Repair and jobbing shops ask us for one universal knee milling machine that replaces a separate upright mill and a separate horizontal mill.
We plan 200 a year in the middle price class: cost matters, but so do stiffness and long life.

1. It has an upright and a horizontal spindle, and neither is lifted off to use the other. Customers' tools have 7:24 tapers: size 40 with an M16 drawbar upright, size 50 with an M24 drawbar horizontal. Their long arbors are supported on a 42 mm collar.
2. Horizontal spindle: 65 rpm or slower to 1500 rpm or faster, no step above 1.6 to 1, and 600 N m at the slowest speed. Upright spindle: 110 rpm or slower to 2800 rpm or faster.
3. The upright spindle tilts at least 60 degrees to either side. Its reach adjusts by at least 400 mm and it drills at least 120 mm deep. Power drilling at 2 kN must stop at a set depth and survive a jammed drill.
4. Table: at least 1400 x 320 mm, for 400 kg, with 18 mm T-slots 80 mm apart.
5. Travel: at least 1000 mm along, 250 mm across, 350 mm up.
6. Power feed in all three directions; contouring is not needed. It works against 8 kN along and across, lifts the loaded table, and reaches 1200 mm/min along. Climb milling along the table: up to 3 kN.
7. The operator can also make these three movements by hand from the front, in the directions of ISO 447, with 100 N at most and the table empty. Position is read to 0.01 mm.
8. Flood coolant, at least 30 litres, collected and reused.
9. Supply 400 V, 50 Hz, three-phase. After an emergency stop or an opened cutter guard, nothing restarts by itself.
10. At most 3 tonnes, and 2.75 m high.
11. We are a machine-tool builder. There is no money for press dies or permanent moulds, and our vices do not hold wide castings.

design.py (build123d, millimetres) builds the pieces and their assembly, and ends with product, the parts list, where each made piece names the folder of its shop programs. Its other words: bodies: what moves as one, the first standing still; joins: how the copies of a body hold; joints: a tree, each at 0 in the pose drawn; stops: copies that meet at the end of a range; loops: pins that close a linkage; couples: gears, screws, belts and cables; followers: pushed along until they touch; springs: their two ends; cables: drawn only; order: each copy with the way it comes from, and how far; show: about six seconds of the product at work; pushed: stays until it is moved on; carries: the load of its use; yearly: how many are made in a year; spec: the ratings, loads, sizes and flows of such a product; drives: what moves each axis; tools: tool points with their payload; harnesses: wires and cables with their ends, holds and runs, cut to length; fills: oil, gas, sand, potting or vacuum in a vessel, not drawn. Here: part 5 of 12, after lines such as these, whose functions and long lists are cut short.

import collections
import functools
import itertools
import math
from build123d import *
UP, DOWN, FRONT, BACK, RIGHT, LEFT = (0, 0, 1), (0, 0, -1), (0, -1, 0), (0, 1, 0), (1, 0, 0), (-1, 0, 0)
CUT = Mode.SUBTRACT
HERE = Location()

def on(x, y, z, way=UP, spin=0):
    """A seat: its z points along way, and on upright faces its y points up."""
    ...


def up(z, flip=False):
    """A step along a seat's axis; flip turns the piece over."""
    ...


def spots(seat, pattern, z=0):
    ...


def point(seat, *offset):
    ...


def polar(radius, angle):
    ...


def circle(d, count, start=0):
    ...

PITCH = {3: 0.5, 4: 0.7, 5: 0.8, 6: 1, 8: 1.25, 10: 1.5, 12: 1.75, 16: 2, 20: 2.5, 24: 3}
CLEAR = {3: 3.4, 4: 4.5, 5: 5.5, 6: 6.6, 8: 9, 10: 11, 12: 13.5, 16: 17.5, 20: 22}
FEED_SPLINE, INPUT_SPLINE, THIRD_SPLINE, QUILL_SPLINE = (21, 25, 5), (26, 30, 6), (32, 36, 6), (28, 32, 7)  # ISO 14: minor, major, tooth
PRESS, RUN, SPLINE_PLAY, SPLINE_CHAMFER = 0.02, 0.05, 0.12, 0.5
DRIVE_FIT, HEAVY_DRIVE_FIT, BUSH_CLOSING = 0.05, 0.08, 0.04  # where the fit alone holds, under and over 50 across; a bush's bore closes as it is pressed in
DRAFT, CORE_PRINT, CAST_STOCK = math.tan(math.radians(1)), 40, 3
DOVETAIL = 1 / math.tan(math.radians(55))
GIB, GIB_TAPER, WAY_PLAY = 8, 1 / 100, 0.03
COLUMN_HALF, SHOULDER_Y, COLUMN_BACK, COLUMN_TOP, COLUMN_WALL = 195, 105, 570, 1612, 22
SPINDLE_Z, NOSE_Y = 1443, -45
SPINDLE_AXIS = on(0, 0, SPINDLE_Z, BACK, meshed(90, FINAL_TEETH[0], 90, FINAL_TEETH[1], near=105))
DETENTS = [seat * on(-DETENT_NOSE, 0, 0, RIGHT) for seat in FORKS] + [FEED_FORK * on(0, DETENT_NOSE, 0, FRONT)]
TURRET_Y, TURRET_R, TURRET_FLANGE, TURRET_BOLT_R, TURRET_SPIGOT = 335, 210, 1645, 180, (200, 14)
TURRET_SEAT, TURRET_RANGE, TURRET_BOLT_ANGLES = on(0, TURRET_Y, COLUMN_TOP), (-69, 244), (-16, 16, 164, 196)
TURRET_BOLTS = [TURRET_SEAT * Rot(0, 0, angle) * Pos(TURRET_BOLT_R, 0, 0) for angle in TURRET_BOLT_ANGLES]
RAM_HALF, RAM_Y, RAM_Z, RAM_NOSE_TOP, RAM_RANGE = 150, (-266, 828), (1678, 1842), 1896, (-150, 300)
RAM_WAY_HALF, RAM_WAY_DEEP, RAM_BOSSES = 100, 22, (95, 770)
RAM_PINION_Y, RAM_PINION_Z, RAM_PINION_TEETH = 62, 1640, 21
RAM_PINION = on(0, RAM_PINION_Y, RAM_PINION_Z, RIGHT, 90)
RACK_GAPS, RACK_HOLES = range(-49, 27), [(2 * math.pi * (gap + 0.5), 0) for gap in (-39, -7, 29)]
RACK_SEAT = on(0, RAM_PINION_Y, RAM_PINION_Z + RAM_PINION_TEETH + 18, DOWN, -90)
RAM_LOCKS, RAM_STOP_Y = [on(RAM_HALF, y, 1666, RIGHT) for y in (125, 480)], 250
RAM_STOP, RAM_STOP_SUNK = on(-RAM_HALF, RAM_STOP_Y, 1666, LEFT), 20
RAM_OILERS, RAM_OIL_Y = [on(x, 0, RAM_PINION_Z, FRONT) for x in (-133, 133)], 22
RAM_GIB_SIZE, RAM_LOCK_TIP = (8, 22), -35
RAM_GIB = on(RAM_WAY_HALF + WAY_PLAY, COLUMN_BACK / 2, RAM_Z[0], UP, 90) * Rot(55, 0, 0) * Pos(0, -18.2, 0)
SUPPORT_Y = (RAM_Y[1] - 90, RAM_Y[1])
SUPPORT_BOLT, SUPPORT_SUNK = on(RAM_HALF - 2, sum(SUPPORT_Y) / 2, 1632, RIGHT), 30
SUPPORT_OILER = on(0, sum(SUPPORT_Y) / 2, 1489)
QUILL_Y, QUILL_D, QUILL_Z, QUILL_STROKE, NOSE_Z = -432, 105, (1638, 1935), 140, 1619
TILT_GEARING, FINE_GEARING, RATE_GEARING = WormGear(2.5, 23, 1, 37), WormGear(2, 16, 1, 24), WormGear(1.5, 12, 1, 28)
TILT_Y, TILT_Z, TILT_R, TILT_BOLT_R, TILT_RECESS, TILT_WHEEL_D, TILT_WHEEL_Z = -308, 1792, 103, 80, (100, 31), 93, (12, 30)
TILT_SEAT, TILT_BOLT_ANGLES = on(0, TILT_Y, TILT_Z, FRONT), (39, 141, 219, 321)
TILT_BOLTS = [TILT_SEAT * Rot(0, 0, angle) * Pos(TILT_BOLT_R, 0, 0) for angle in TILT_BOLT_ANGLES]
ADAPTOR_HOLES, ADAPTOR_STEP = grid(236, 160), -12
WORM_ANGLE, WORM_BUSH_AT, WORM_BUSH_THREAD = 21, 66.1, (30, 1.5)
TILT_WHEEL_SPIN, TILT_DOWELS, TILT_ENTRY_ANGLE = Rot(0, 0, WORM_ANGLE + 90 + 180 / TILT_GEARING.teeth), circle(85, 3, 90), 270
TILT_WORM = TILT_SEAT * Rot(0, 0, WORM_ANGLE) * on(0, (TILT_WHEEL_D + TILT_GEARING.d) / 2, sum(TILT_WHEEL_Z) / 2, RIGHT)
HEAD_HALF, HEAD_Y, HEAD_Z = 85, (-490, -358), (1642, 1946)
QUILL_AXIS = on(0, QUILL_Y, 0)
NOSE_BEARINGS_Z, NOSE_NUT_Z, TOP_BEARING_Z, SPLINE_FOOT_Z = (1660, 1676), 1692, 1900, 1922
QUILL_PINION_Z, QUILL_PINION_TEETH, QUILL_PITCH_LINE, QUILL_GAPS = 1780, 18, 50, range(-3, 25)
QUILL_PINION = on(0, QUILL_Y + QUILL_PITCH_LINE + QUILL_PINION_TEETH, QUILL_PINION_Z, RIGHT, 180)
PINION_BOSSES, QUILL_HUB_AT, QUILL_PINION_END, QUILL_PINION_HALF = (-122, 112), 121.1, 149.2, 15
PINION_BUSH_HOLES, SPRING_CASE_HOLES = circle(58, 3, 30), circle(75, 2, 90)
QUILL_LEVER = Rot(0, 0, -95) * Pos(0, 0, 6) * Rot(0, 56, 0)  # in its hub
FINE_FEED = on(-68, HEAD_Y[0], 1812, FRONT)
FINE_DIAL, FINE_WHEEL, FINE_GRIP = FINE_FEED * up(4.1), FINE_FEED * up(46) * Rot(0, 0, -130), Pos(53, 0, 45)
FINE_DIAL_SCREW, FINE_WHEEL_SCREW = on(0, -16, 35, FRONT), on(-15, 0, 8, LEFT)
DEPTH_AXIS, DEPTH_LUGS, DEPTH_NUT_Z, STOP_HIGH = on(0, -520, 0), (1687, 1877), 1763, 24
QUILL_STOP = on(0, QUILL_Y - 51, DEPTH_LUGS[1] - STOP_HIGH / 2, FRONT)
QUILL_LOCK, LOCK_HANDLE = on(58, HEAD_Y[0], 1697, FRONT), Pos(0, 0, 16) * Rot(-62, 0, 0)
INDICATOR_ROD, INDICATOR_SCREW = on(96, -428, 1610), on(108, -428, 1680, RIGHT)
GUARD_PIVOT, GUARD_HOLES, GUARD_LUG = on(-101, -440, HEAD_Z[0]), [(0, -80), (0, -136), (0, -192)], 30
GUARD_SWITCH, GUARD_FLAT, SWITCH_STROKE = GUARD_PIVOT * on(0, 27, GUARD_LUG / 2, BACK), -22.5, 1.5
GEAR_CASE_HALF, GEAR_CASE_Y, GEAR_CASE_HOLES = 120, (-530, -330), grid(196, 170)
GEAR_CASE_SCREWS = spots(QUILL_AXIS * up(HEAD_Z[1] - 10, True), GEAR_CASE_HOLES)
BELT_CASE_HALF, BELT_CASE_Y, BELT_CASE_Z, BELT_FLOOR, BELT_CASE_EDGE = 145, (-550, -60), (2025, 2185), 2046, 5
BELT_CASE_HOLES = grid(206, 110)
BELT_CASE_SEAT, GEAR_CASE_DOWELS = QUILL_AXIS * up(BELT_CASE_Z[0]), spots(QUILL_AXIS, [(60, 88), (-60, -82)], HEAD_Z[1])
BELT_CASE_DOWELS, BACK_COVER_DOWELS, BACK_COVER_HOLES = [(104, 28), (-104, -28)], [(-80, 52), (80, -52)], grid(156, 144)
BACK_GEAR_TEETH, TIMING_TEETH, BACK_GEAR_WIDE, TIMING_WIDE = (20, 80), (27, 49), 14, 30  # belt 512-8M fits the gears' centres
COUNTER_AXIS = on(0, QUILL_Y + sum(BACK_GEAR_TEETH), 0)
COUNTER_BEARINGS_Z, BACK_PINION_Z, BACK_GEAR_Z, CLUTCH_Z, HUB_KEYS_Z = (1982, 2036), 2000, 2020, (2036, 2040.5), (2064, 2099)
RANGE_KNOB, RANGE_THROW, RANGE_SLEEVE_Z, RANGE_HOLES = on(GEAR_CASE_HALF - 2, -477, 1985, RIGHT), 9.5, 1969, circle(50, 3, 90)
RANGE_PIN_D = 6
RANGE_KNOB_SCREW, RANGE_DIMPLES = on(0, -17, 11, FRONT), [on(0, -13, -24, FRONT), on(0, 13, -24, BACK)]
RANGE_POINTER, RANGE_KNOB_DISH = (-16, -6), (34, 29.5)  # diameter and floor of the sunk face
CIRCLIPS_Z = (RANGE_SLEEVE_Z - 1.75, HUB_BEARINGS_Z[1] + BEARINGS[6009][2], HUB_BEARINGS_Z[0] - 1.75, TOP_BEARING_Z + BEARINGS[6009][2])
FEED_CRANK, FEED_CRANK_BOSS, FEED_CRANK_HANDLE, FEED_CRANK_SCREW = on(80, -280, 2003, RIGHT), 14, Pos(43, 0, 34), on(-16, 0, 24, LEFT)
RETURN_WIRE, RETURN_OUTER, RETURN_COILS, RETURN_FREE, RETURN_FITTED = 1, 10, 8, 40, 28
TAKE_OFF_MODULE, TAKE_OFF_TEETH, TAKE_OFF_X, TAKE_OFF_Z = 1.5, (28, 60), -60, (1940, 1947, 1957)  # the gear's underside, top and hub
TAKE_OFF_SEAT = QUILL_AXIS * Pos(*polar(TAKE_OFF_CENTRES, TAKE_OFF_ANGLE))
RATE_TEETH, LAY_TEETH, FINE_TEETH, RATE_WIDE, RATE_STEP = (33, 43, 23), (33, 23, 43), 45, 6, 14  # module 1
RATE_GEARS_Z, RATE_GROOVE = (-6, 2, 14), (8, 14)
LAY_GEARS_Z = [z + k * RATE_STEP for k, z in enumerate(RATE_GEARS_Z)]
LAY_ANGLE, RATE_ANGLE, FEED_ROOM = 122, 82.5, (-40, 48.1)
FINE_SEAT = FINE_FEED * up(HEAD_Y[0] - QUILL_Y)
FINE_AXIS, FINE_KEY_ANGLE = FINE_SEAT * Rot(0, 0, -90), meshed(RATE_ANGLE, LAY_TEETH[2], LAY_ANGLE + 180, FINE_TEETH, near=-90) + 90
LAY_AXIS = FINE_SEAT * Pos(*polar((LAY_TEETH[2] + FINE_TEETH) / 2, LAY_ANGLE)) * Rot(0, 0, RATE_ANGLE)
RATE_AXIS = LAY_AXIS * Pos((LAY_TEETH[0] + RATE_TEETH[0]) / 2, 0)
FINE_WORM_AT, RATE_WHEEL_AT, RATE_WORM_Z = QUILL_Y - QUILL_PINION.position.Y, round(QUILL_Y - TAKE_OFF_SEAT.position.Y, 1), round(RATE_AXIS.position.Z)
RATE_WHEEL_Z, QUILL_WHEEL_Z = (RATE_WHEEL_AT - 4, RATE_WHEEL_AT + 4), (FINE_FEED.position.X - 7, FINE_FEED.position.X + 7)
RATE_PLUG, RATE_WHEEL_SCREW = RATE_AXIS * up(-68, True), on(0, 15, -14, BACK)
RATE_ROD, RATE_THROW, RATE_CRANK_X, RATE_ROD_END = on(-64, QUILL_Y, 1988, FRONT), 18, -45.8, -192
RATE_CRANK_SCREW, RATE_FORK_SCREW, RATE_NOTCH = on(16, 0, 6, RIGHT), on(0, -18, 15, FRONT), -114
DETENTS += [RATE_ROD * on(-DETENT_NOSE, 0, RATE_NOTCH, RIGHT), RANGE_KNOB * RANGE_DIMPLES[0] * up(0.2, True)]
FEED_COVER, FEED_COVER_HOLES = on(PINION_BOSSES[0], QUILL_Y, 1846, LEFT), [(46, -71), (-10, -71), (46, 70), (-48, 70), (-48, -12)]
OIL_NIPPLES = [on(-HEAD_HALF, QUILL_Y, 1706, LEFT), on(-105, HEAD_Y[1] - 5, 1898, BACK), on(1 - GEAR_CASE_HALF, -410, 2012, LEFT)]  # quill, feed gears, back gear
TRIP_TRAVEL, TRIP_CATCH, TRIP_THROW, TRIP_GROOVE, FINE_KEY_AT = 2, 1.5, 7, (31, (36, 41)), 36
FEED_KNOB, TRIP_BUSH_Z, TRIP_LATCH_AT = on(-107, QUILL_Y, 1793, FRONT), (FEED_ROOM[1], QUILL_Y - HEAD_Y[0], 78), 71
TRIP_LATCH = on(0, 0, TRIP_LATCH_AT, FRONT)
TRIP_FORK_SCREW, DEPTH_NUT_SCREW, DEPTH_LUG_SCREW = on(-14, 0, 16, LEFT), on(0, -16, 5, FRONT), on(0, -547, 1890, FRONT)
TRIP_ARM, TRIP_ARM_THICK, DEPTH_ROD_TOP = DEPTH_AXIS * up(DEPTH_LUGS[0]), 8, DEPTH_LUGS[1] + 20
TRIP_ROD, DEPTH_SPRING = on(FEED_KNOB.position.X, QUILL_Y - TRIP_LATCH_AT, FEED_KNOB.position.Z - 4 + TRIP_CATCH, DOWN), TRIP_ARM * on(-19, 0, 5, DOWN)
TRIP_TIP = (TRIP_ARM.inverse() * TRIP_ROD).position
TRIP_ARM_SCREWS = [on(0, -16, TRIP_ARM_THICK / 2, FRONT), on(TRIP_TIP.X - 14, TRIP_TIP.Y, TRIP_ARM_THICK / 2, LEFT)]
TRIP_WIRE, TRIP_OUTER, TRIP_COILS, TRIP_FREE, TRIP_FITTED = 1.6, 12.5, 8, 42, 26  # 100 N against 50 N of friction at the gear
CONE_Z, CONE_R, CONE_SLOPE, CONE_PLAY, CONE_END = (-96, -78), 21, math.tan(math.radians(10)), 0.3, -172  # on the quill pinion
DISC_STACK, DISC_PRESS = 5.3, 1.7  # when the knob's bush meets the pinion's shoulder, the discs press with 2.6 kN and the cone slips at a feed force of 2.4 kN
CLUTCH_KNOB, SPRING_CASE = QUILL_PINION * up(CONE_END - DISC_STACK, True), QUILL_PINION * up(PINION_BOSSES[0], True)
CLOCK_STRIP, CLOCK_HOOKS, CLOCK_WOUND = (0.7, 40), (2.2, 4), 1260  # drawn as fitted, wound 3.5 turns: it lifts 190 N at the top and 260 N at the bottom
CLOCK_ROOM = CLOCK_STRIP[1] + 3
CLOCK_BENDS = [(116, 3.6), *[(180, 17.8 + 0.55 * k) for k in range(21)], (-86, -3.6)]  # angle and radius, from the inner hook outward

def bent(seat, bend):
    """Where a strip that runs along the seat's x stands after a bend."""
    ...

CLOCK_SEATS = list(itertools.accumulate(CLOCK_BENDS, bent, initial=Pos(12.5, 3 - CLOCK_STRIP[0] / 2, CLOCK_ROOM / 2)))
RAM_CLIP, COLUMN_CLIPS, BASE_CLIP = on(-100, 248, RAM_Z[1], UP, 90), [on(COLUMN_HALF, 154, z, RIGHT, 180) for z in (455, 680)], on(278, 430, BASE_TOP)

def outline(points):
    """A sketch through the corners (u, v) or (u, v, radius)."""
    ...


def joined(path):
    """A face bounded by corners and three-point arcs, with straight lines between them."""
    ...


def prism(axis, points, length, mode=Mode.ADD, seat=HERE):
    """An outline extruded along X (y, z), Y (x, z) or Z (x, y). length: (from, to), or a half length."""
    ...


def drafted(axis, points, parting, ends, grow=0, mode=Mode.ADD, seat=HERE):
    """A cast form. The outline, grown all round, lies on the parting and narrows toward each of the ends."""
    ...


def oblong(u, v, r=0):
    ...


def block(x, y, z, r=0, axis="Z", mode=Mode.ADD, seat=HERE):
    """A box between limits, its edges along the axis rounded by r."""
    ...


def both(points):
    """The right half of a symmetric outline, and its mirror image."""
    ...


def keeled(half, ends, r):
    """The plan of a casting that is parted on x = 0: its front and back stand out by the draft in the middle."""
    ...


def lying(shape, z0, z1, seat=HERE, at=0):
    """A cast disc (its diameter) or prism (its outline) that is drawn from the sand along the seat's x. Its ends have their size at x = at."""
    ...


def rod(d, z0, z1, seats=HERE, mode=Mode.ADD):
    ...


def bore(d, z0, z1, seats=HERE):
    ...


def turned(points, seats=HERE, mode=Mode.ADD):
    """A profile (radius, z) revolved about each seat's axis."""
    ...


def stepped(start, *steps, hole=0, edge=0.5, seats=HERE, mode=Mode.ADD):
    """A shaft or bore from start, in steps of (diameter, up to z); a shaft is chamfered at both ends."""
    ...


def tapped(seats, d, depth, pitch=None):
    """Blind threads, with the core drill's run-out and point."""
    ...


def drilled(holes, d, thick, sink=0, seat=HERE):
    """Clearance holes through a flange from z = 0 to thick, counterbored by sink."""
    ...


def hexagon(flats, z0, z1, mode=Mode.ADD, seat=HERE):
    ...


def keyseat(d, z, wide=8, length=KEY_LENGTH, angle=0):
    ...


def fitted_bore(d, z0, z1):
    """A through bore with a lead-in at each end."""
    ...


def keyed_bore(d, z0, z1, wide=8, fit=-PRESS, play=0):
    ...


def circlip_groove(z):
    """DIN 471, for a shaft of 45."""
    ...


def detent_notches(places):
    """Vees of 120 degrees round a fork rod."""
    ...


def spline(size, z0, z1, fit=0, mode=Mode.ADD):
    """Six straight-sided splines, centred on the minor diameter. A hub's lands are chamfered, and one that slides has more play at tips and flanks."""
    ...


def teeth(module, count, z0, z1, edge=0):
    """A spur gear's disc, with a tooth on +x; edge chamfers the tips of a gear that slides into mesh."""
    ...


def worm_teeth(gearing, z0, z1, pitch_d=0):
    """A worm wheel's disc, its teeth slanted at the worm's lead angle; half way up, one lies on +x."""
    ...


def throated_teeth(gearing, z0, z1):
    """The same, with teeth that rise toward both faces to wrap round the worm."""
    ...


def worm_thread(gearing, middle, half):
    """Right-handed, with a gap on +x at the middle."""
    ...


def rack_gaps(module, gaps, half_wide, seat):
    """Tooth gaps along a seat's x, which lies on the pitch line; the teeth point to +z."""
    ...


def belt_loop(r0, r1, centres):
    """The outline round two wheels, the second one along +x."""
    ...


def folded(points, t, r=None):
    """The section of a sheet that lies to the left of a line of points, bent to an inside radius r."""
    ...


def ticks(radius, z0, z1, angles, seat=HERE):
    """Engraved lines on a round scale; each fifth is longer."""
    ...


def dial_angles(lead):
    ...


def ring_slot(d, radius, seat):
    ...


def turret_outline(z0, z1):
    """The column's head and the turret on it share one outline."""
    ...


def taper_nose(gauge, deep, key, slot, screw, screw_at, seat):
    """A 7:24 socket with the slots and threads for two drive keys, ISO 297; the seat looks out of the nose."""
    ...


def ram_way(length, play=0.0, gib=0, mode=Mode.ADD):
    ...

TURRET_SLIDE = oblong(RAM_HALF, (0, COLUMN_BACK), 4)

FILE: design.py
TURRET_SPOT_FACE, TURRET_WASHERS = 36, [seat * up(TURRET_FLANGE - COLUMN_TOP) for seat in TURRET_BOLTS]
PINION_POCKET = oblong(12.1, (RAM_PINION_Y - 28, RAM_PINION_Y + 28), 5)


def make_turret():
    with BuildPart() as turret:
        turret_outline(COLUMN_TOP, TURRET_FLANGE + 2)
        prism("Z", TURRET_SLIDE, (RAM_PINION_Z, RAM_Z[0]))
        rod(52, 140, RAM_HALF + 6, RAM_PINION)
        rod(TURRET_SPIGOT[0] - RUN, -12, 0, TURRET_SEAT)
        bore(150, -12, 50, TURRET_SEAT)
        ram_way((0, COLUMN_BACK), WAY_PLAY, RAM_GIB_SIZE[0] + 2, CUT)
        prism("Z", PINION_POCKET, (COLUMN_TOP, RAM_Z[0]), CUT)
        stepped(-45, (18, 0), (26, RAM_HALF), (43, RAM_HALF + 6), seats=RAM_PINION, mode=CUT)
        stepped(COLUMN_TOP - TURRET_FLANGE, (CLEAR[16], 0), (TURRET_SPOT_FACE, 2), seats=TURRET_WASHERS, mode=CUT)
        bore(10, -48, 0, RAM_LOCKS)
        stepped(-48, (10, -RAM_STOP_SUNK), (17, 0), seats=RAM_STOP, mode=CUT)
        stepped(-RAM_OIL_Y - 4, (5, -9), (6, -1), (14, 2), seats=RAM_OILERS, mode=CUT)
        bore(3, RAM_PINION_Z, RAM_Z[0], [on(seat.position.X, RAM_OIL_Y, 0) for seat in RAM_OILERS])  # oil ways to the ram's slide
        ticks(TURRET_R, 0, 14, range(-20, 21), TURRET_SEAT)
    return turret.part


def make_ram_gib():
    with BuildPart() as gib:
        block(COLUMN_BACK / 2 - 4, RAM_GIB_SIZE[1] / 2, (0, RAM_GIB_SIZE[0]))
        bore(10.5, RAM_LOCK_TIP, 0, [RAM_GIB.inverse() * seat for seat in RAM_LOCKS])
    return gib.part


RAM_EYES = [on(0, y, RAM_Z[1] + 52) for y in RAM_BOSSES]
RAM_STOP_SLOT = oblong((RAM_STOP_Y - RAM_RANGE[1] - 5, RAM_STOP_Y - RAM_RANGE[0] + 5), (1660.5, 1671.5), 5)
RACK_GROOVES = [((-330, 206), 12, 0), ((206, RAM_Y[1]), 13, 14)]  # along the rack, half width, floor; the second lets the pinion in


def ram_body():
    """The casting above its ways."""
    (front, rear), (foot, top) = RAM_Y, RAM_Z
    prism("X", [(front, foot), (-130, foot), (-157, RAM_NOSE_TOP, 5), (front, RAM_NOSE_TOP)], RAM_HALF + 1)
    prism("Y", both([(RAM_HALF + 1, foot), (RAM_HALF - 3, RAM_NOSE_TOP)]), RAM_Y, Mode.INTERSECT)
    prism("Y", both([(RAM_HALF, foot), (RAM_HALF - 0.5, 1704, 3), (RAM_HALF - 6, 1708, 3), (RAM_HALF - 10, top, 8)]), RAM_Y)
    prism("X", [(rear, foot), (rear, top), (rear - 14, top), (rear - 0.5, 1700)], RAM_HALF, CUT)
    turned([(0, -52), (40, -52), (39, 0, 4), (0, 0)], RAM_EYES)


def ram_bays():
    """Three cores, open below."""
    with BuildPart() as bays:
        for ends, window in (((-225, 85), (15, 80)), ((105, 430), (195, 400)), ((450, 780), (540, 750))):
            block(RAM_HALF - 28, ends, (1700, RAM_Z[1] - 18), 12, "Y")
            drafted("Z", oblong((25, 80), window, 20), 1700, [RAM_Z[0] - RAM_WAY_DEEP - CORE_PRINT])
    return bays.part


def make_ram():
    with BuildPart() as ram:
        ram_body()
        ram_way(RAM_Y)
        add(ram_bays(), mode=CUT)
        tapped(RAM_EYES, 20, 35)  # for lifting eyes
        tapped(RAM_CLIP, 5, 12)
        for along, half, floor in RACK_GROOVES:
            block(along, half, (floor, 30), mode=CUT, seat=RACK_SEAT)
        tapped(spots(RACK_SEAT, RACK_HOLES), 6, 13)
        prism("X", RAM_STOP_SLOT, (-125, -95), CUT)
        tapped(spots(on(0, RAM_Y[0], TILT_Z, FRONT), ADAPTOR_HOLES), 16, 38)
    return ram.part


def make_ram_rack():
    with BuildPart() as rack:
        block((-314, 200), 11.9, (0, 20))
        rack_gaps(2, RACK_GAPS, 12, up(18))
        drilled(RACK_HOLES, 6, 20, 12)
    return rack.part


def make_ram_pinion_shaft():
    with BuildPart() as shaft:
        stepped(-42, (18 - RUN, -12), (20, 12), (26 - RUN, RAM_HALF + 0.1), (42, RAM_HALF + 9))
        hexagon(19, RAM_HALF + 9, RAM_HALF + 38)
        keyseat(20, 0, 6)
    return shaft.part


SUPPORT_OUTLINE = both([(RAM_HALF, RAM_Z[0]), (RAM_HALF, 1560, 60), (42, SPINDLE_Z - 55, 48)])
SUPPORT_WINDOW, SUPPORT_SLIT = both([(125, 1612, 12), (125, 1566, 35), (77, SUPPORT_OILER.position.Z + 1, 12)]), oblong((94, 98), (1600, 1660))
SUPPORT_SOCKET = both([(RAM_WAY_HALF + WAY_PLAY, RAM_Z[0]), (RAM_WAY_HALF + WAY_PLAY + 30 * DOVETAIL, RAM_Z[0] - 30, 4.5)])


def make_arbor_support():
    with BuildPart() as support:
        prism("Y", SUPPORT_OUTLINE, SUPPORT_Y)
        for opening in (SUPPORT_SOCKET, SUPPORT_SLIT, SUPPORT_WINDOW):
            prism("Y", opening, SUPPORT_Y, CUT)
        bore(60, *SUPPORT_Y, SPINDLE_AXIS)
        stepped(-20, (5, -8), (6, 0), (12, 160), seats=SUPPORT_OILER, mode=CUT)
        stepped(-50, (CLEAR[16], -SUPPORT_SUNK), (26, 3), seats=SUPPORT_BOLT, mode=CUT)
        tapped(SUPPORT_BOLT * up(-54), 16, 28)
    return support.part


ADAPTOR_OUTLINE = oblong(RAM_HALF, (RAM_Z[0] + 1 - TILT_Z, RAM_NOSE_TOP - TILT_Z), 6)


def make_head_adaptor():
    """z runs out of the face on which the head tilts."""
    back = TILT_Y - RAM_Y[0]
    with BuildPart() as adaptor:
        prism("Z", ADAPTOR_OUTLINE, (back, ADAPTOR_STEP))
        fillet(adaptor.edges().group_by(Axis.Z)[-1], 4)
        stepped(back, (2 * (TILT_R + CAST_STOCK) + 0.6, ADAPTOR_STEP), (2 * TILT_R, 0), edge=0)
        prism("Z", ADAPTOR_OUTLINE, (back, 0), Mode.INTERSECT)
        ring_slot(12, TILT_BOLT_R, HERE)
        bore(32, back, -20, Pos(*polar(TILT_BOLT_R, TILT_ENTRY_ANGLE)))  # the bolts come into their slot from behind
        bore(10, -19, 0, spots(HERE, TILT_DOWELS))
        bore(70, back, 0)
        drilled(ADAPTOR_HOLES, 16, ADAPTOR_STEP - back, 17, up(back))
        ticks(TILT_R, 0, 10, range(-90, 91, 2), up(0, True))
    return adaptor.part


def make_tilt_wheel():
    with BuildPart() as wheel:  # its collar is the head's pilot
        worm_teeth(TILT_GEARING, *TILT_WHEEL_Z, TILT_WHEEL_D)
        stepped(-36, (70 + HEAVY_DRIVE_FIT, 0), (TILT_RECESS[0] - RUN, 8), (72, TILT_WHEEL_Z[0] + 1))
        bore(10, 0, 8, spots(TILT_WHEEL_SPIN.inverse(), TILT_DOWELS))
        bore(40, -36, TILT_WHEEL_Z[1])
    return wheel.part


def make_tilt_worm():
    with BuildPart() as worm:
        stepped(-28, (12 - RUN, -14), (TILT_GEARING.d + 2 * TILT_GEARING.module, 14), (18, 52), (28, 58), (22 - RUN, 107), edge=0)
        chamfer(worm.edges().group_by(Axis.Z)[0], 0.5)
        hexagon(19, 107, 128)
        worm_thread(TILT_GEARING, 0, 14)
    return worm.part


@functools.cache
def make_worm_bush():
    """Screwed in behind a worm's collar, it takes the thrust."""
    with BuildPart() as bush:
        stepped(-8, (WORM_BUSH_THREAD[0], -2.3), (28, 0), (36, 4), hole=22, edge=0.3)
        block(20, 2, (2, 4), mode=CUT)
    return bush.part


# ======== Vertical head. Along the spindle, z is the height above the floor with the quill up.
FEED_CASE_ROOM = [(QUILL_Y - w, z, 6) for w, z in ((FEED_ROOM[1], 1782), (-8, 1782), (-8, 1833), (FEED_ROOM[0], 1833), (FEED_ROOM[0], 1908), (FEED_ROOM[1], 1908))]
FINE_GEAR_ROOMS = [([(-2, -r), (r, -r, r), (r, r, r), (-2, r)], start) for r, start in ((20, 24), (24, 34))]
FORK_SLOT = oblong((-108, -95), (QUILL_Y - 49, QUILL_Y - 1), 6)
STOP_SLOT, LUG_GAP = oblong(11.05, (HEAD_Y[0] - 10, QUILL_Y)), oblong((-560, HEAD_Y[0] - 4), (DEPTH_LUGS[1] - 10, DEPTH_LUGS[1]))
LUG_FACING = oblong((-560, HEAD_Y[0] - 4), (DEPTH_LUGS[0] - TRIP_TRAVEL, DEPTH_LUGS[0] + 6))
HEAD_NUTS = [seat * up(TILT_Y - HEAD_Y[0]) for seat in TILT_BOLTS]
HEAD_SPOT_FACES = [(24, HEAD_NUTS), (37, [FINE_FEED]), (21, [FEED_KNOB * up(TRIP_BUSH_Z[1])]), (11, [DEPTH_LUG_SCREW]),
                   (29, [RATE_PLUG]), (22, [GUARD_SWITCH]), (14, OIL_NIPPLES[1:2]), (84, [QUILL_PINION * up(PINION_BOSSES[1])])]
HEAD_UNDERCUTS = [(oblong((side * 88, side * 130), (HEAD_Z[1] - 16, HEAD_Z[1] - 10)), y) for side in (-1, 1) for y in ((-535, -505), (-357, -325))]  # seats of screws and nut
HEAD_UNDERCUTS += [(oblong((-125, -89), (HEAD_Z[0] + GUARD_LUG, HEAD_Z[0] + GUARD_LUG + 6)), (-460, -405))]
HEAD_POCKETS = [((-104, 0), (-418, -396), (1745, 1826)), ((0, 80), (-470, -390), (1894, 1916))]  # cored


def head_casting():
    """The quill housing as it leaves the sand, parted on x = 0."""
    (front, rear), (foot, top), left, right = HEAD_Y, HEAD_Z, PINION_BOSSES[0] - CAST_STOCK, PINION_BOSSES[1] + CAST_STOCK
    drafted("X", oblong((front - 0.5, rear - 4), (1700, top)), 0, (left, 102), -DRAFT * left)  # feed gear case
    prism("Y", [(60, 1840), (HEAD_HALF - 0.3, 1841), (HEAD_HALF - 0.3, 1863, 50), (102, 1900, 25), (102, top - 8), (left, top - 8), (left, 1738, 20), (-60, 1722)], 600, Mode.INTERSECT)
    prism("Y", [(-110, top - 8), (left, top - 8), (left, top - 20)], 600, CUT)
    lying(keeled(HEAD_HALF, (front - 2, rear), 10), foot - CAST_STOCK, top - 10, at=HEAD_HALF)
    lying(keeled(112, (GEAR_CASE_Y[0] + 3, GEAR_CASE_Y[1] - 3), 12), top - 11.5, top + CAST_STOCK, at=112)
    lying(keeled(26, (-547, front + 15), 8), DEPTH_LUGS[1] - 2, top - 8, at=26)
    lying(keeled(30, (-543, front + 15), 14), 1660, DEPTH_LUGS[0])
    turned([(0, -CAST_STOCK - 2), (TILT_R, -CAST_STOCK), (TILT_R, 26, 4), (88, 56), (0, 56)], TILT_SEAT)
    lying(2 * TILT_R, -CAST_STOCK - 0.5, 10, TILT_SEAT, TILT_R)
    turned([(0, left), (44, left), (45.3, -55), (48.5, 55), (47.9, HEAD_HALF), (40, HEAD_HALF + 6, 6), (38, right), (0, right)], QUILL_PINION)
    drafted("X", oblong((-441, -415), (1660, 1698), 6), 80, [108])
    drafted("X", oblong((-13, 29), (-CAST_STOCK + 1, GUARD_LUG + 2), 3), 25, [-13], 0.5, seat=GUARD_PIVOT)
    side = faces().filter_by(Plane.YZ).filter_by_position(Axis.X, HEAD_HALF - 0.1, HEAD_HALF + 0.1).sort_by(SortBy.AREA)[-1]
    fillet([*side.inner_wires()[0].edges(), *side.outer_wire().edges().filter_by(GeomType.CIRCLE)], 8)  # the lug and the boss blend into the side


def make_quill_housing():
    foot, top = HEAD_Z
    with BuildPart() as housing:
        head_casting()
        block((PINION_BOSSES[0], 200), (-600, TILT_Y), HEAD_Z, mode=Mode.INTERSECT)
        for d, seats in HEAD_SPOT_FACES:
            bore(d, 0, 8, seats)
        for section, ends in HEAD_UNDERCUTS:
            prism("Y", section, ends, CUT)
        for limits in HEAD_POCKETS:
            block(*limits, 8, "X", CUT)
        prism("X", LUG_GAP, 40, CUT)
        prism("X", LUG_FACING, 40, CUT)
        bore(QUILL_D, foot, top, QUILL_AXIS)
        prism("Z", STOP_SLOT, (1700, DEPTH_LUGS[1]), CUT)
        bore(TILT_RECESS[0], 0, TILT_RECESS[1], TILT_SEAT)
        bore(CLEAR[12], HEAD_Y[0] - TILT_Y, 0, HEAD_NUTS)
        stepped(-28.1, (12, -15), (28.5, WORM_BUSH_AT - 10), (WORM_BUSH_THREAD[0], WORM_BUSH_AT), (37, 130), seats=TILT_WORM, mode=CUT)
        stepped(PINION_BOSSES[0], (57, QUILL_WHEEL_Z[1] + 0.5), (26, -QUILL_PINION_HALF - 0.1), (42, PINION_BOSSES[1]), seats=QUILL_PINION, mode=CUT)
        tapped(spots(QUILL_PINION, PINION_BUSH_HOLES, PINION_BOSSES[1]) + spots(SPRING_CASE, SPRING_CASE_HOLES) + spots(FEED_COVER, FEED_COVER_HOLES), 5, 12)
        prism("X", FEED_CASE_ROOM, (PINION_BOSSES[0], TAKE_OFF_X), CUT)
        for room, start in FINE_GEAR_ROOMS:
            prism("Z", room, (start, FEED_ROOM[1]), CUT, FINE_SEAT)
        stepped(-93, (12, FINE_WORM_AT - 11.1), (23, 45), (WORM_BUSH_THREAD[0], 60), seats=FINE_SEAT, mode=CUT)
        bore(12, -64, 62, LAY_AXIS)
        stepped(-70, (16, -55), (14.5, -52), (12, 0), (8, 62), seats=RATE_AXIS, mode=CUT)
        stepped(RATE_WORM_Z - 14, (17, TAKE_OFF_Z[0] - 1), (98, top), seats=TAKE_OFF_SEAT, mode=CUT)
        prism("Z", FORK_SLOT, (1900, top), CUT)
        bore(12.2, 1650, DEPTH_ROD_TOP, DEPTH_AXIS)
        bore(RETURN_OUTER + 0.5, DEPTH_SPRING.position.Z - top, RETURN_FITTED, DEPTH_SPRING)  # the spring's seat is drilled through the upper lug
        bore(5, -23, 0, DEPTH_LUG_SCREW)  # its screw closes the oil hole of the depth rod's guide
        bore(14, FEED_ROOM[1] - 1, TRIP_BUSH_Z[1], FEED_KNOB)
        bore(10, -15, 0, GEAR_CASE_DOWELS)
        bore(22, -52, 5, QUILL_LOCK)
        tapped(QUILL_LOCK * up(-52), 8, 45)
        bore(8, 45, 92, INDICATOR_ROD)
        bore(6, -12, 0, INDICATOR_SCREW)
        bore(12, 0, GUARD_LUG, GUARD_PIVOT)
        tapped(GUARD_SWITCH, 12, 16, 1)
        bore(7, GUARD_FLAT - 2, 0, GUARD_SWITCH)
        bore(CLEAR[10], -10, 0, GEAR_CASE_SCREWS)
        stepped(-36, (5, -8), (6, 0), seats=OIL_NIPPLES[:2], mode=CUT)
    return housing.part


def make_feed_case_cover():
    with BuildPart() as cover:
        prism("Z", [(55, -78, 6), (55, 77, 6), (-56, 77, 6), (-56, -20, 6), (-18, -20, 6), (-18, -78, 6)], (0, 2))
        drilled(FEED_COVER_HOLES, 5, 2)
    return cover.part


def make_quill():
    with BuildPart() as quill:
        stepped(QUILL_Z[0], (QUILL_D - WAY_PLAY, QUILL_Z[1]), edge=1)
        stepped(QUILL_Z[0], (85, NOSE_BEARINGS_Z[0] - 3), (82.5, NOSE_BEARINGS_Z[0]), (80, NOSE_NUT_Z), (71.5, TOP_BEARING_Z - 1), (75, QUILL_Z[1]), mode=CUT)
        block(16, (QUILL_PITCH_LINE + 2, 60), (1750, QUILL_Z[1]), mode=CUT)
        rack_gaps(2, QUILL_GAPS, 24, on(0, QUILL_PITCH_LINE, QUILL_PINION_Z, BACK, 90))
        stop = QUILL_AXIS.inverse() * QUILL_STOP
        block(20, STOP_HIGH / 2, (0, 3), mode=CUT, seat=stop)
        bore(8, -17, 0, stop)
    return quill.part


def make_nose_ring():
    with BuildPart() as ring:  # M85x1.5
        stepped(QUILL_Z[0] - 4, (QUILL_D - 1, QUILL_Z[0]), (83, QUILL_Z[0] + 3), (85, NOSE_BEARINGS_Z[0] - 3), (82, NOSE_BEARINGS_Z[0]))
        stepped(QUILL_Z[0] - 4, (72.6, NOSE_BEARINGS_Z[0]), mode=CUT)
        bore(5, QUILL_Z[0] - 4, QUILL_Z[0], spots(HERE, circle(96, 2)))
    return ring.part


def make_quill_spindle():
    with BuildPart() as spindle:
        stepped(NOSE_Z, (88.88, QUILL_Z[0] - 4.5), (72, NOSE_BEARINGS_Z[0] - 5), (59, NOSE_BEARINGS_Z[0]), (50, NOSE_NUT_Z + 18),
                (47.8, TOP_BEARING_Z), (45, SPLINE_FOOT_Z), (27.8, BELT_CASE_Z[1]), hole=17, edge=1)
        spline(QUILL_SPLINE, SPLINE_FOOT_Z + 10, BELT_CASE_Z[1] - 2)
        circlip_groove(CIRCLIPS_Z[3])
        bore(17, NOSE_Z, BELT_CASE_Z[1])
        taper_nose(44.45, 67, 15.9, 8, 6, 31, up(NOSE_Z, True))  # size 40
        bore(25.3, NOSE_Z + 60, NOSE_Z + 100)
    return spindle.part


def make_quill_stop():
    with BuildPart() as stop:
        block(11, STOP_HIGH / 2, (0, 50), 3, "Y")
        bore(12.5, -STOP_HIGH, STOP_HIGH, on(0, 0, 37, BACK))
        drilled([(0, 0)], 8, 50, 36)
    return stop.part


def make_depth_nut():
    with BuildPart() as nut:
        stepped(0, (34, 10), (30, 20), hole=12)
        ticks(15, 0, 8, dial_angles(PITCH[12]), up(20, True))
        bore(6, -12, 2, DEPTH_NUT_SCREW)
    return nut.part


def make_quill_pinion():
    with BuildPart() as shaft:
        stepped(CONE_END - 25, (12, CONE_END - DISC_STACK + CONE_PLAY + DISC_PRESS), (20 - RUN, QUILL_WHEEL_Z[1]), (26 - RUN, 0), (22 - RUN, QUILL_PINION_END))
        teeth(2, QUILL_PINION_TEETH, -QUILL_PINION_HALF, QUILL_PINION_HALF)
        keyseat(20, CONE_Z[0] + 6, 6)
        keyseat(22, QUILL_HUB_AT + 14, 6)
        tapped(up(QUILL_PINION_END), 8, 20)
    return shaft.part


def make_quill_pinion_bush():
    with BuildPart() as bush:
        stepped(QUILL_PINION_HALF + 0.1 - PINION_BOSSES[1], (42 - RUN, 0), (72, 9), hole=22)
        block((14, 30), 30, (-97, -75), mode=CUT)  # clears the quill
        drilled(PINION_BUSH_HOLES, 5, 9, 5.5)
    return bush.part

def cone(z0, z1, shift=0):
    """Two points of the feed clutch's cone."""
    return [(CONE_R - CONE_SLOPE * (z - shift - CONE_Z[0]), z) for z in (z0, z1)]


def make_quill_worm_wheel():
    """It runs free on the pinion until the star knob draws the cone into it."""
    mouth, floor = CONE_Z[0] - 1, CONE_Z[1] + 2
    with BuildPart() as wheel:
        throated_teeth(FINE_GEARING, *QUILL_WHEEL_Z)
        stepped(mouth, (48, QUILL_WHEEL_Z[0] - 5), (41, QUILL_WHEEL_Z[0]), edge=0)
        turned([(0, mouth), *cone(mouth, floor, CONE_PLAY), (10, floor), (10, QUILL_WHEEL_Z[1]), (0, QUILL_WHEEL_Z[1])], mode=CUT)
    return wheel.part


def make_clutch_cone():
    """The keyway opens the sleeve, and there takes the clock spring's inner hook."""
    with BuildPart() as clutch:
        turned([(0, CONE_END), (12.5, CONE_END), (12.5, CONE_Z[0]), *cone(*CONE_Z), (0, CONE_Z[1])])
        keyed_bore(20, CONE_END, CONE_Z[1], 6, 0)
    return clutch.part


def make_clock_spring():
    (thick, wide), ends = CLOCK_STRIP, (CLOCK_SEATS[0] * Pos(-CLOCK_HOOKS[0], 0), CLOCK_SEATS[-1] * Pos(CLOCK_HOOKS[1], 0))
    middle = [ends[:1], *[[bent(seat, (part * angle, r)) for part in (0, 0.5, 1)] for seat, (angle, r) in zip(CLOCK_SEATS, CLOCK_BENDS)], ends[1:]]
    inner, outer = ([tuple(Vector(point(seat, 0, side * thick / 2, -wide / 2)) for seat in run[::side]) for run in middle[::side]] for side in (1, -1))
    with BuildPart() as spring:
        extrude(joined(inner + outer), wide, dir=UP)
    return spring.part


def make_quill_hub():
    with BuildPart() as hub:
        stepped(0, (56, 28), edge=2)
        keyed_bore(22, 0, 28, 6, 0)
        tapped(QUILL_LEVER * up(40), 12, 18)
    return hub.part


def make_quill_lever():
    with BuildPart() as lever:
        turned([(0, 22), (5, 22), (6, 23), (6, 195), (8, 195), (11.5, 255, 7), (0, 255)])
    return lever.part


def make_spring_case():
    with BuildPart() as case:
        stepped(0, (88, CLOCK_ROOM + 3), edge=1)
        stepped(0, (63, CLOCK_ROOM), (26, CLOCK_ROOM + 3), mode=CUT)
        block((-6, 8.5), (-CLOCK_STRIP[0] / 2, 8.7), CLOCK_ROOM / 2, 4.5, mode=CUT, seat=CLOCK_SEATS[-1])  # for the outer hook
        drilled(SPRING_CASE_HOLES, 5, CLOCK_ROOM + 3, 10)
    return case.part


def make_fine_feed_shaft():
    with BuildPart() as shaft:
        stepped(-92, (12 - RUN, FINE_WORM_AT - 11), (FINE_GEARING.d + 2 * FINE_GEARING.module - RUN, FINE_WORM_AT + 11), (14, 22),
                (22 - RUN, 48), (28, 49.9), (22 - RUN, 62.1), (12, 104), (10, 142))
        worm_thread(FINE_GEARING, FINE_WORM_AT, 11)
        keyseat(22, FINE_KEY_AT, 6, angle=FINE_KEY_ANGLE)
        tapped(up(142), 6, 12)
    return shaft.part


def make_fine_feed_gear():
    """Slides on a feather key, into mesh with the lay cluster and out."""
    d, (low, high) = TRIP_GROOVE
    with BuildPart() as gear:
        teeth(1, FINE_TEETH, LAY_GEARS_Z[2], LAY_GEARS_Z[2] + RATE_WIDE - 0.5, edge=0.5)
        stepped(low - 4, (38, low), (d, high), (38, LAY_GEARS_Z[2]), edge=0)
        keyed_bore(22, low - 4, LAY_GEARS_Z[2] + RATE_WIDE - 0.5, 6, 0, play=2 * RUN)
    return gear.part


def make_trip_fork():
    gear, (d, (low, high)) = FEED_KNOB.inverse() * FINE_SEAT, TRIP_GROOVE
    toward = Rot(0, 0, math.degrees(math.atan2(gear.position.Y, gear.position.X)))
    with BuildPart() as fork:
        rod(18, 10, high - 0.1)
        block((0, gear.position.length), 9, (low + 0.1, high - 0.1), seat=toward)
        bore(d + 0.3, low, high, gear)
        stepped(10, (8, FEED_ROOM[1] - TRIP_FITTED), (TRIP_OUTER + 0.5, high), mode=CUT)
        bore(6, -11, 0, TRIP_FORK_SCREW)
    return fork.part


def make_feed_knob():
    """The trip rod stands in the groove of its stem."""
    head = TRIP_BUSH_Z[2] + TRIP_THROW
    with BuildPart() as knob:
        stepped(9, (8 - RUN, TRIP_LATCH_AT - 5), (8 - 2 * TRIP_CATCH - 0.2, TRIP_LATCH_AT + 4), (8 - RUN, head), (12, head + 16), (28, head + 24))
    return knob.part


def make_trip_bush():
    with BuildPart() as bush:
        stepped(TRIP_BUSH_Z[0], (14 + DRIVE_FIT, TRIP_BUSH_Z[1]), (20, TRIP_BUSH_Z[2]), hole=8, edge=0.3)
        bore(8.1, 0, 11, TRIP_LATCH)
    return bush.part


def make_trip_arm():
    """Screwed on the depth rod, it carries the trip rod; a spring holds it off the lower lug, on which it lands."""
    x, y = TRIP_TIP.X, TRIP_TIP.Y
    with BuildPart() as arm:
        prism("Z", [(12, -16, 6), (12, 12, 8), (x - 14, y + 8, 3), (x - 14, y - 8, 3), (-24, -16, 20)], (0, TRIP_ARM_THICK))
        bore(12, 0, TRIP_ARM_THICK)
        bore(8, 0, TRIP_ARM_THICK, Pos(x, y))
        bore(RETURN_OUTER + 0.5, 0, RETURN_FITTED, TRIP_ARM.inverse() * DEPTH_SPRING)
        bore(6, -12, 0, TRIP_ARM_SCREWS)
    return arm.part


def make_trip_spring():
    with BuildPart() as spring:
        stepped(0, (TRIP_OUTER, TRIP_FITTED), hole=TRIP_OUTER - 2 * TRIP_WIRE, edge=0)
    return spring.part


def make_lay_cluster():
    ends = (FEED_ROOM[0] + 0.1, FEED_ROOM[1] - 0.1)
    with BuildPart() as cluster:
        rod(19, *ends)
        for count, z in zip(LAY_TEETH, LAY_GEARS_Z):
            teeth(1, count, z, z + RATE_WIDE)
        fitted_bore(12 + WAY_PLAY, *ends)
    return cluster.part


def make_rate_cluster():
    ends = (RATE_GEARS_Z[0], RATE_GEARS_Z[2] + RATE_WIDE)
    with BuildPart() as cluster:
        rod(16, *ends)
        for count, z in zip(RATE_TEETH, RATE_GEARS_Z):
            teeth(1, count, z, z + RATE_WIDE)
        hexagon(10, *ends, CUT)
    return cluster.part


def make_rate_wheel():
    with BuildPart() as wheel:
        worm_teeth(RATE_GEARING, *RATE_WHEEL_Z)
        rod(30, RATE_WHEEL_Z[1], RATE_GEARS_Z[0] - 0.1)
        hexagon(10, RATE_WHEEL_Z[0], RATE_GEARS_Z[0], CUT)
        bore(6, -12, 0, RATE_WHEEL_SCREW)
    return wheel.part


def make_rate_shaft():
    with BuildPart() as shaft:
        stepped(-55.9, (12 - RUN, RATE_WHEEL_Z[0]), (8 - RUN, 58))
        hexagon(10 - RUN, RATE_WHEEL_Z[0], FEED_ROOM[1] - 0.1)
    return shaft.part


def make_take_off_worm():
    foot, _, top = TAKE_OFF_Z
    with BuildPart() as worm:
        stepped(RATE_WORM_Z - 8, (15 - RUN, RATE_WORM_Z + 8), (8, RATE_WORM_Z + 19), (15 - RUN, foot + 0.05), (18, top - 0.05), (15 - RUN, top + 11))
        worm_thread(RATE_GEARING, RATE_WORM_Z, 8)
        keyseat(18, (foot + top) / 2, 6, 14)
    return worm.part


def make_rate_rod():
    groove = QUILL_Y - FEED_CRANK.position.Y - RATE_STEP
    with BuildPart() as bar:
        stepped(RATE_ROD_END, (16 - RUN, groove - 5.05), (8, groove + 5.05), (16 - RUN, 24))
        detent_notches([RATE_NOTCH - k * RATE_STEP / 2 for k in range(5)])  # three feeds, and neutral between them
    return bar.part


def make_rate_fork():
    with BuildPart() as fork:
        prism("Z", [(12, -18, 3), (12, 11.5, 3), (-43.5, 11.5, 12), (-43.5, -114, 3), (-31.5, -114, 3), (-31.5, -18, 7)], (RATE_GROOVE[0] + 0.1, RATE_GROOVE[1] - 0.1))
        block(12, (-18, 11.5), (RATE_GROOVE[1] - 0.1, 22), 3)
        bore(16, RATE_GROOVE[0], 22)
        bore(6, -12, 0, RATE_FORK_SCREW)
    return fork.part


def make_rate_crank():
    with BuildPart() as crank:
        extrude(belt_loop(16, 7.5, RATE_THROW).moved(Rot(0, 0, -90)), 12, dir=UP)
        bore(12, 0, 12)
        bore(6, -12, 0, RATE_CRANK_SCREW)
        bore(10, 0, 12, Pos(0, -RATE_THROW, 0))
    return crank.part


def make_fine_feed_dial():
    with BuildPart() as dial:
        stepped(0, (28, 18), (38, 41.8), hole=12)
        ticks(19, 18, 26, dial_angles(2 * math.pi * QUILL_PINION_TEETH / FINE_GEARING.teeth))
        bore(6, -12, 3, FINE_DIAL_SCREW)
    return dial.part


FINE_PARTING, FINE_HUB = 36, 38.2


def fine_wheel_casting():
    for angle in (0, 120, 240):
        drafted("Z", oblong((10, 53), 4.5), FINE_PARTING, (10, FINE_PARTING + 2), seat=Rot(0, 0, angle))
    turned([(0, 0), (60, 0), (60, 35), (12, 12), (0, 12)], mode=CUT)
    turned([(0, -2), (16.4, -2), (17.2, FINE_PARTING), (17, FINE_HUB + 2), (0, FINE_HUB + 2)], Rot(0, 0, 60))
    turned([(0, -18), (8.8, -18, 3), (9, -9), (8.7, 2), (0, 2)], FINE_GRIP)
    add(Solid.make_torus(54, 7, Plane(on(0, 0, FINE_PARTING, UP, 60))))


def make_fine_feed_wheel():
    with BuildPart() as wheel:
        fine_wheel_casting()
        stepped(-3, (36, 0), (10, FINE_HUB), (36, FINE_HUB + 3), mode=CUT)
        bore(20, 0, 3, FINE_GRIP)
        tapped(FINE_GRIP, 6, 11)
        bore(6, -12, 3, FINE_WHEEL_SCREW)
    return wheel.part


def make_small_grip():
    with BuildPart() as grip:
        turned([(0, -10), (3, -10), (3, 0), (8, 0), (10.5, 56, 2), (0, 56)])
    return grip.part


def make_quill_lock_sleeve():
    with BuildPart() as sleeve:
        stepped(-50, (22 - RUN, 10), hole=8.5)
        bore(QUILL_D, *HEAD_Z, QUILL_LOCK.inverse() * QUILL_AXIS)
    return sleeve.part


def make_quill_lock_screw():
    with BuildPart() as screw:
        stepped(-100, (8, 0), (18, 27))
        bore(6, -2, 14, LOCK_HANDLE)
    return screw.part


def make_quill_lock_handle():
    with BuildPart() as handle:
        turned([(0, 0), (2.5, 0), (3, 0.5), (3, 14), (4, 25), (7.5, 48), (7.5, 62, 6), (0, 62)])
    return handle.part


def make_long_nut():
    with BuildPart() as nut:
        hexagon(18, 0, 36)
        bore(12, 0, 36)
    return nut.part


def make_guard_post():
    with BuildPart() as post:
        stepped(-208, (18, -48), (24, -27), (16, 0), (12 - RUN, GUARD_LUG - 3), (12, 44))
        block(6, 6, (GUARD_FLAT, 0), mode=CUT, seat=GUARD_PIVOT.inverse() * GUARD_SWITCH)  # lets the switch close
        block((5, 12), 12, (-208, -50), mode=CUT)
        bore(5, -15, 0, spots(on(5, 0, 0, RIGHT), GUARD_HOLES))
    return post.part


def make_guard_shield():
    with BuildPart() as shield:
        prism("Z", folded([(5, 34), (5, -60), (40, -95), (295, -95)], 4, 12), (-204, -52))
        fillet(shield.edges().sort_by(SortBy.LENGTH)[:4], 4)
        drilled(GUARD_HOLES, 5, 4, seat=on(5, 0, 0, RIGHT))
    return shield.part


RANGE_OUTLINE = [(44, 44, 44), (-44, 44, 44), (-44, -44 * math.tan(math.radians(22.5)), 44), (62 - 44 * math.sqrt(2), -62, 9), (44, -62, 9)]  # its lug keeps the sleeve from turning
RATE_FORK_ROOM = oblong((-109, -51), (QUILL_Y - 58, QUILL_Y), 7)
RATE_CRANK_ROOM, RATE_CRANK_FLOOR = oblong((-62, RATE_CRANK_X + 12.1), (FEED_CRANK.position.Y - 29, FEED_CRANK.position.Y + 29), 7), 1977


def gear_case_casting():
    """Parted at the feed crank's height."""
    parting, ends = FEED_CRANK.position.Z, (HEAD_Z[1] - CAST_STOCK, BELT_CASE_Z[0] + CAST_STOCK)
    drafted("Z", oblong(GEAR_CASE_HALF, GEAR_CASE_Y, 10), parting, ends, -0.3)
    drafted("Z", oblong((-88, -26), (GEAR_CASE_Y[1] - 20, QUILL_Y - RATE_ROD_END), 8), parting, (1971, ends[1]))
    turned([(0, 1974), (55, 1974, 20), (79.7, 1992, 15), (80, parting), (79.5, ends[1]), (0, ends[1])], on(0, -290, 0))
    turned([(0, ends[0]), (30, ends[0]), (31, 1990), (0, 1990)], COUNTER_AXIS)
    lying(30, -25, FEED_CRANK_BOSS + CAST_STOCK, FEED_CRANK * Rot(0, 0, 90))


def make_gear_housing():
    z0, z1 = HEAD_Z[1], BELT_CASE_Z[0]
    with BuildPart() as housing:
        gear_case_casting()
        block(200, 600, (z0, z1), mode=Mode.INTERSECT)
        bore(172, BACK_PINION_Z, z1, QUILL_AXIS)
        prism("Z", RANGE_OUTLINE, (z0, z1), CUT, QUILL_AXIS)
        stepped(COUNTER_BEARINGS_Z[0] - 4, (38, COUNTER_BEARINGS_Z[0]), (47, COUNTER_BEARINGS_Z[0] + 14), (50, z1), seats=COUNTER_AXIS, mode=CUT)
        stepped(-76, (26, 0), (63, 4), seats=RANGE_KNOB, mode=CUT)
        tapped(spots(RANGE_KNOB, RANGE_HOLES), 5, 12)
        stepped(z0, (98, TAKE_OFF_Z[1] + 2), (36, TAKE_OFF_Z[2] + 1), (17, TAKE_OFF_Z[2] + 14), seats=TAKE_OFF_SEAT, mode=CUT)
        prism("Z", RATE_FORK_ROOM, (z0, BACK_PINION_Z + 1), CUT)
        prism("Z", RATE_CRANK_ROOM, (RATE_CRANK_FLOOR, z1), CUT)
        bore(16, RATE_ROD_END - 30, 10, RATE_ROD)
        stepped(-120, (12, FEED_CRANK_BOSS), (34, FEED_CRANK_BOSS + 5), seats=FEED_CRANK, mode=CUT)
        bore(8, -30, 3, DETENTS[3:])
        stepped(-40, (5, -8), (6, 0), (14, 3), seats=OIL_NIPPLES[2], mode=CUT)
        tapped(spots(QUILL_AXIS * up(z0, True), GEAR_CASE_HOLES), 10, 23)
        tapped(spots(QUILL_AXIS * up(z1), BELT_CASE_HOLES), 8, 16)
        tapped(spots(BELT_CASE_SEAT, BACK_COVER_HOLES), 6, 13)
        bore(10, 0, 15, GEAR_CASE_DOWELS)
        bore(10, -15, 0, spots(BELT_CASE_SEAT, BACK_COVER_DOWELS + BELT_CASE_DOWELS))
    return housing.part


def make_range_sleeve():
    """Raised, the drive hub's dogs take the pulley; lowered, the bull gear meshes with the back gear. The dogs are out before the teeth meet."""
    with BuildPart() as sleeve:
        extrude(Face(outline(RANGE_OUTLINE).outer_wire().offset_2d(-WAY_PLAY)), 48, dir=UP)
        stepped(0, (75, 16), (68, 32), (75, 48), mode=CUT)
        block((36, 47), (-70, -30), RANGE_PIN_D / 2 + RUN, RANGE_PIN_D / 2, "X", CUT, up(RANGE_KNOB.position.Z + RANGE_THROW - RANGE_SLEEVE_Z))
    return sleeve.part


def make_range_shaft():
    with BuildPart() as shaft:
        stepped(-71, (26 - RUN, -0.1), (14 - RUN, 30), edge=0)
        chamfer(shaft.edges().group_by(Axis.Z)[-1], 0.5)
        rod(RANGE_PIN_D, -81, -71, Pos(0, RANGE_THROW, 0))
        turned([(0, -1.93), (3, 1.07), (0, 1.07)], RANGE_DIMPLES, CUT)
    return shaft.part


def make_range_flange():
    with BuildPart() as flange:
        stepped(0, (62, 8), hole=14, edge=1)
        drilled(RANGE_HOLES, 5, 8, 5)
    return flange.part


def make_range_knob():
    with BuildPart() as knob:
        stepped(0, (40, 30), edge=2)
        bore(RANGE_KNOB_DISH[0], RANGE_KNOB_DISH[1], 30)
        bore(14, 0, 22)
        bore(6, -12, 3, RANGE_KNOB_SCREW)
        block(RANGE_POINTER, 0.75, (RANGE_KNOB_DISH[1] - 0.4, 30), 0.75, mode=CUT)  # pointer
    return knob.part


def make_feed_crank():
    reach, _, top = FEED_CRANK_HANDLE.position
    with BuildPart() as crank:
        rod(28, FEED_CRANK_BOSS + 0.1, 22)
        extrude(belt_loop(14, 8, reach).moved(up(22)), top - 22, dir=UP)
        bore(12, FEED_CRANK_BOSS, top)
        bore(6, -12, 0, [FEED_CRANK_SCREW, FEED_CRANK_HANDLE])
    return crank.part


def make_feed_crank_handle():
    with BuildPart() as handle:
        turned([(0, -10), (2.5, -10), (3, -9.5), (3, -1.5), (2.3, -1.5), (2.3, 0), (6, 0), (8.5, 21), (8.5, 28, 5), (0, 28)])
    return handle.part


def dogs(z0, z1, start):
    """Cuts three gaps into a hub's end."""
    for angle in range(start, 360 + start, 120):
        prism("Z", [(0, 0), polar(40, angle - 30.2), polar(40, angle + 30.2)], (z0, z1), CUT)


HUB_TEETH_Z = (TAKE_OFF_Z[0] + 2.5, RANGE_SLEEVE_Z - 1.8)


def make_drive_hub():
    """In one piece with the back gear. Its lower teeth drive the quill feed in both ranges."""
    with BuildPart() as hub:
        teeth(TAKE_OFF_MODULE, TAKE_OFF_TEETH[0], *HUB_TEETH_Z)
        stepped(HUB_TEETH_Z[1], (45, BACK_GEAR_Z - 3), (54, BACK_GEAR_Z + 1), (45, CLUTCH_Z[1]))
        teeth(2, BACK_GEAR_TEETH[1], BACK_GEAR_Z, BACK_GEAR_Z + BACK_GEAR_WIDE, edge=1)
        circlip_groove(CIRCLIPS_Z[0])
        spline(QUILL_SPLINE, HUB_TEETH_Z[0], CLUTCH_Z[0] - 4, RUN, CUT)
        bore(33, CLUTCH_Z[0] - 4, CLUTCH_Z[1])
        dogs(*CLUTCH_Z, 60)
    return hub.part


def make_pulley_hub():
    with BuildPart() as hub:
        stepped(CLUTCH_Z[0] + 0.5, (44, CLUTCH_Z[1] + 1), (50, BELT_FLOOR + 1), (45, CIRCLIPS_Z[1] + 5), hole=33)
        for z in CIRCLIPS_Z[1:3]:
            circlip_groove(z)
        dogs(CLUTCH_Z[0], CLUTCH_Z[1] + 0.5, 0)
        for z in HUB_KEYS_Z:
            keyseat(45, z)
    return hub.part
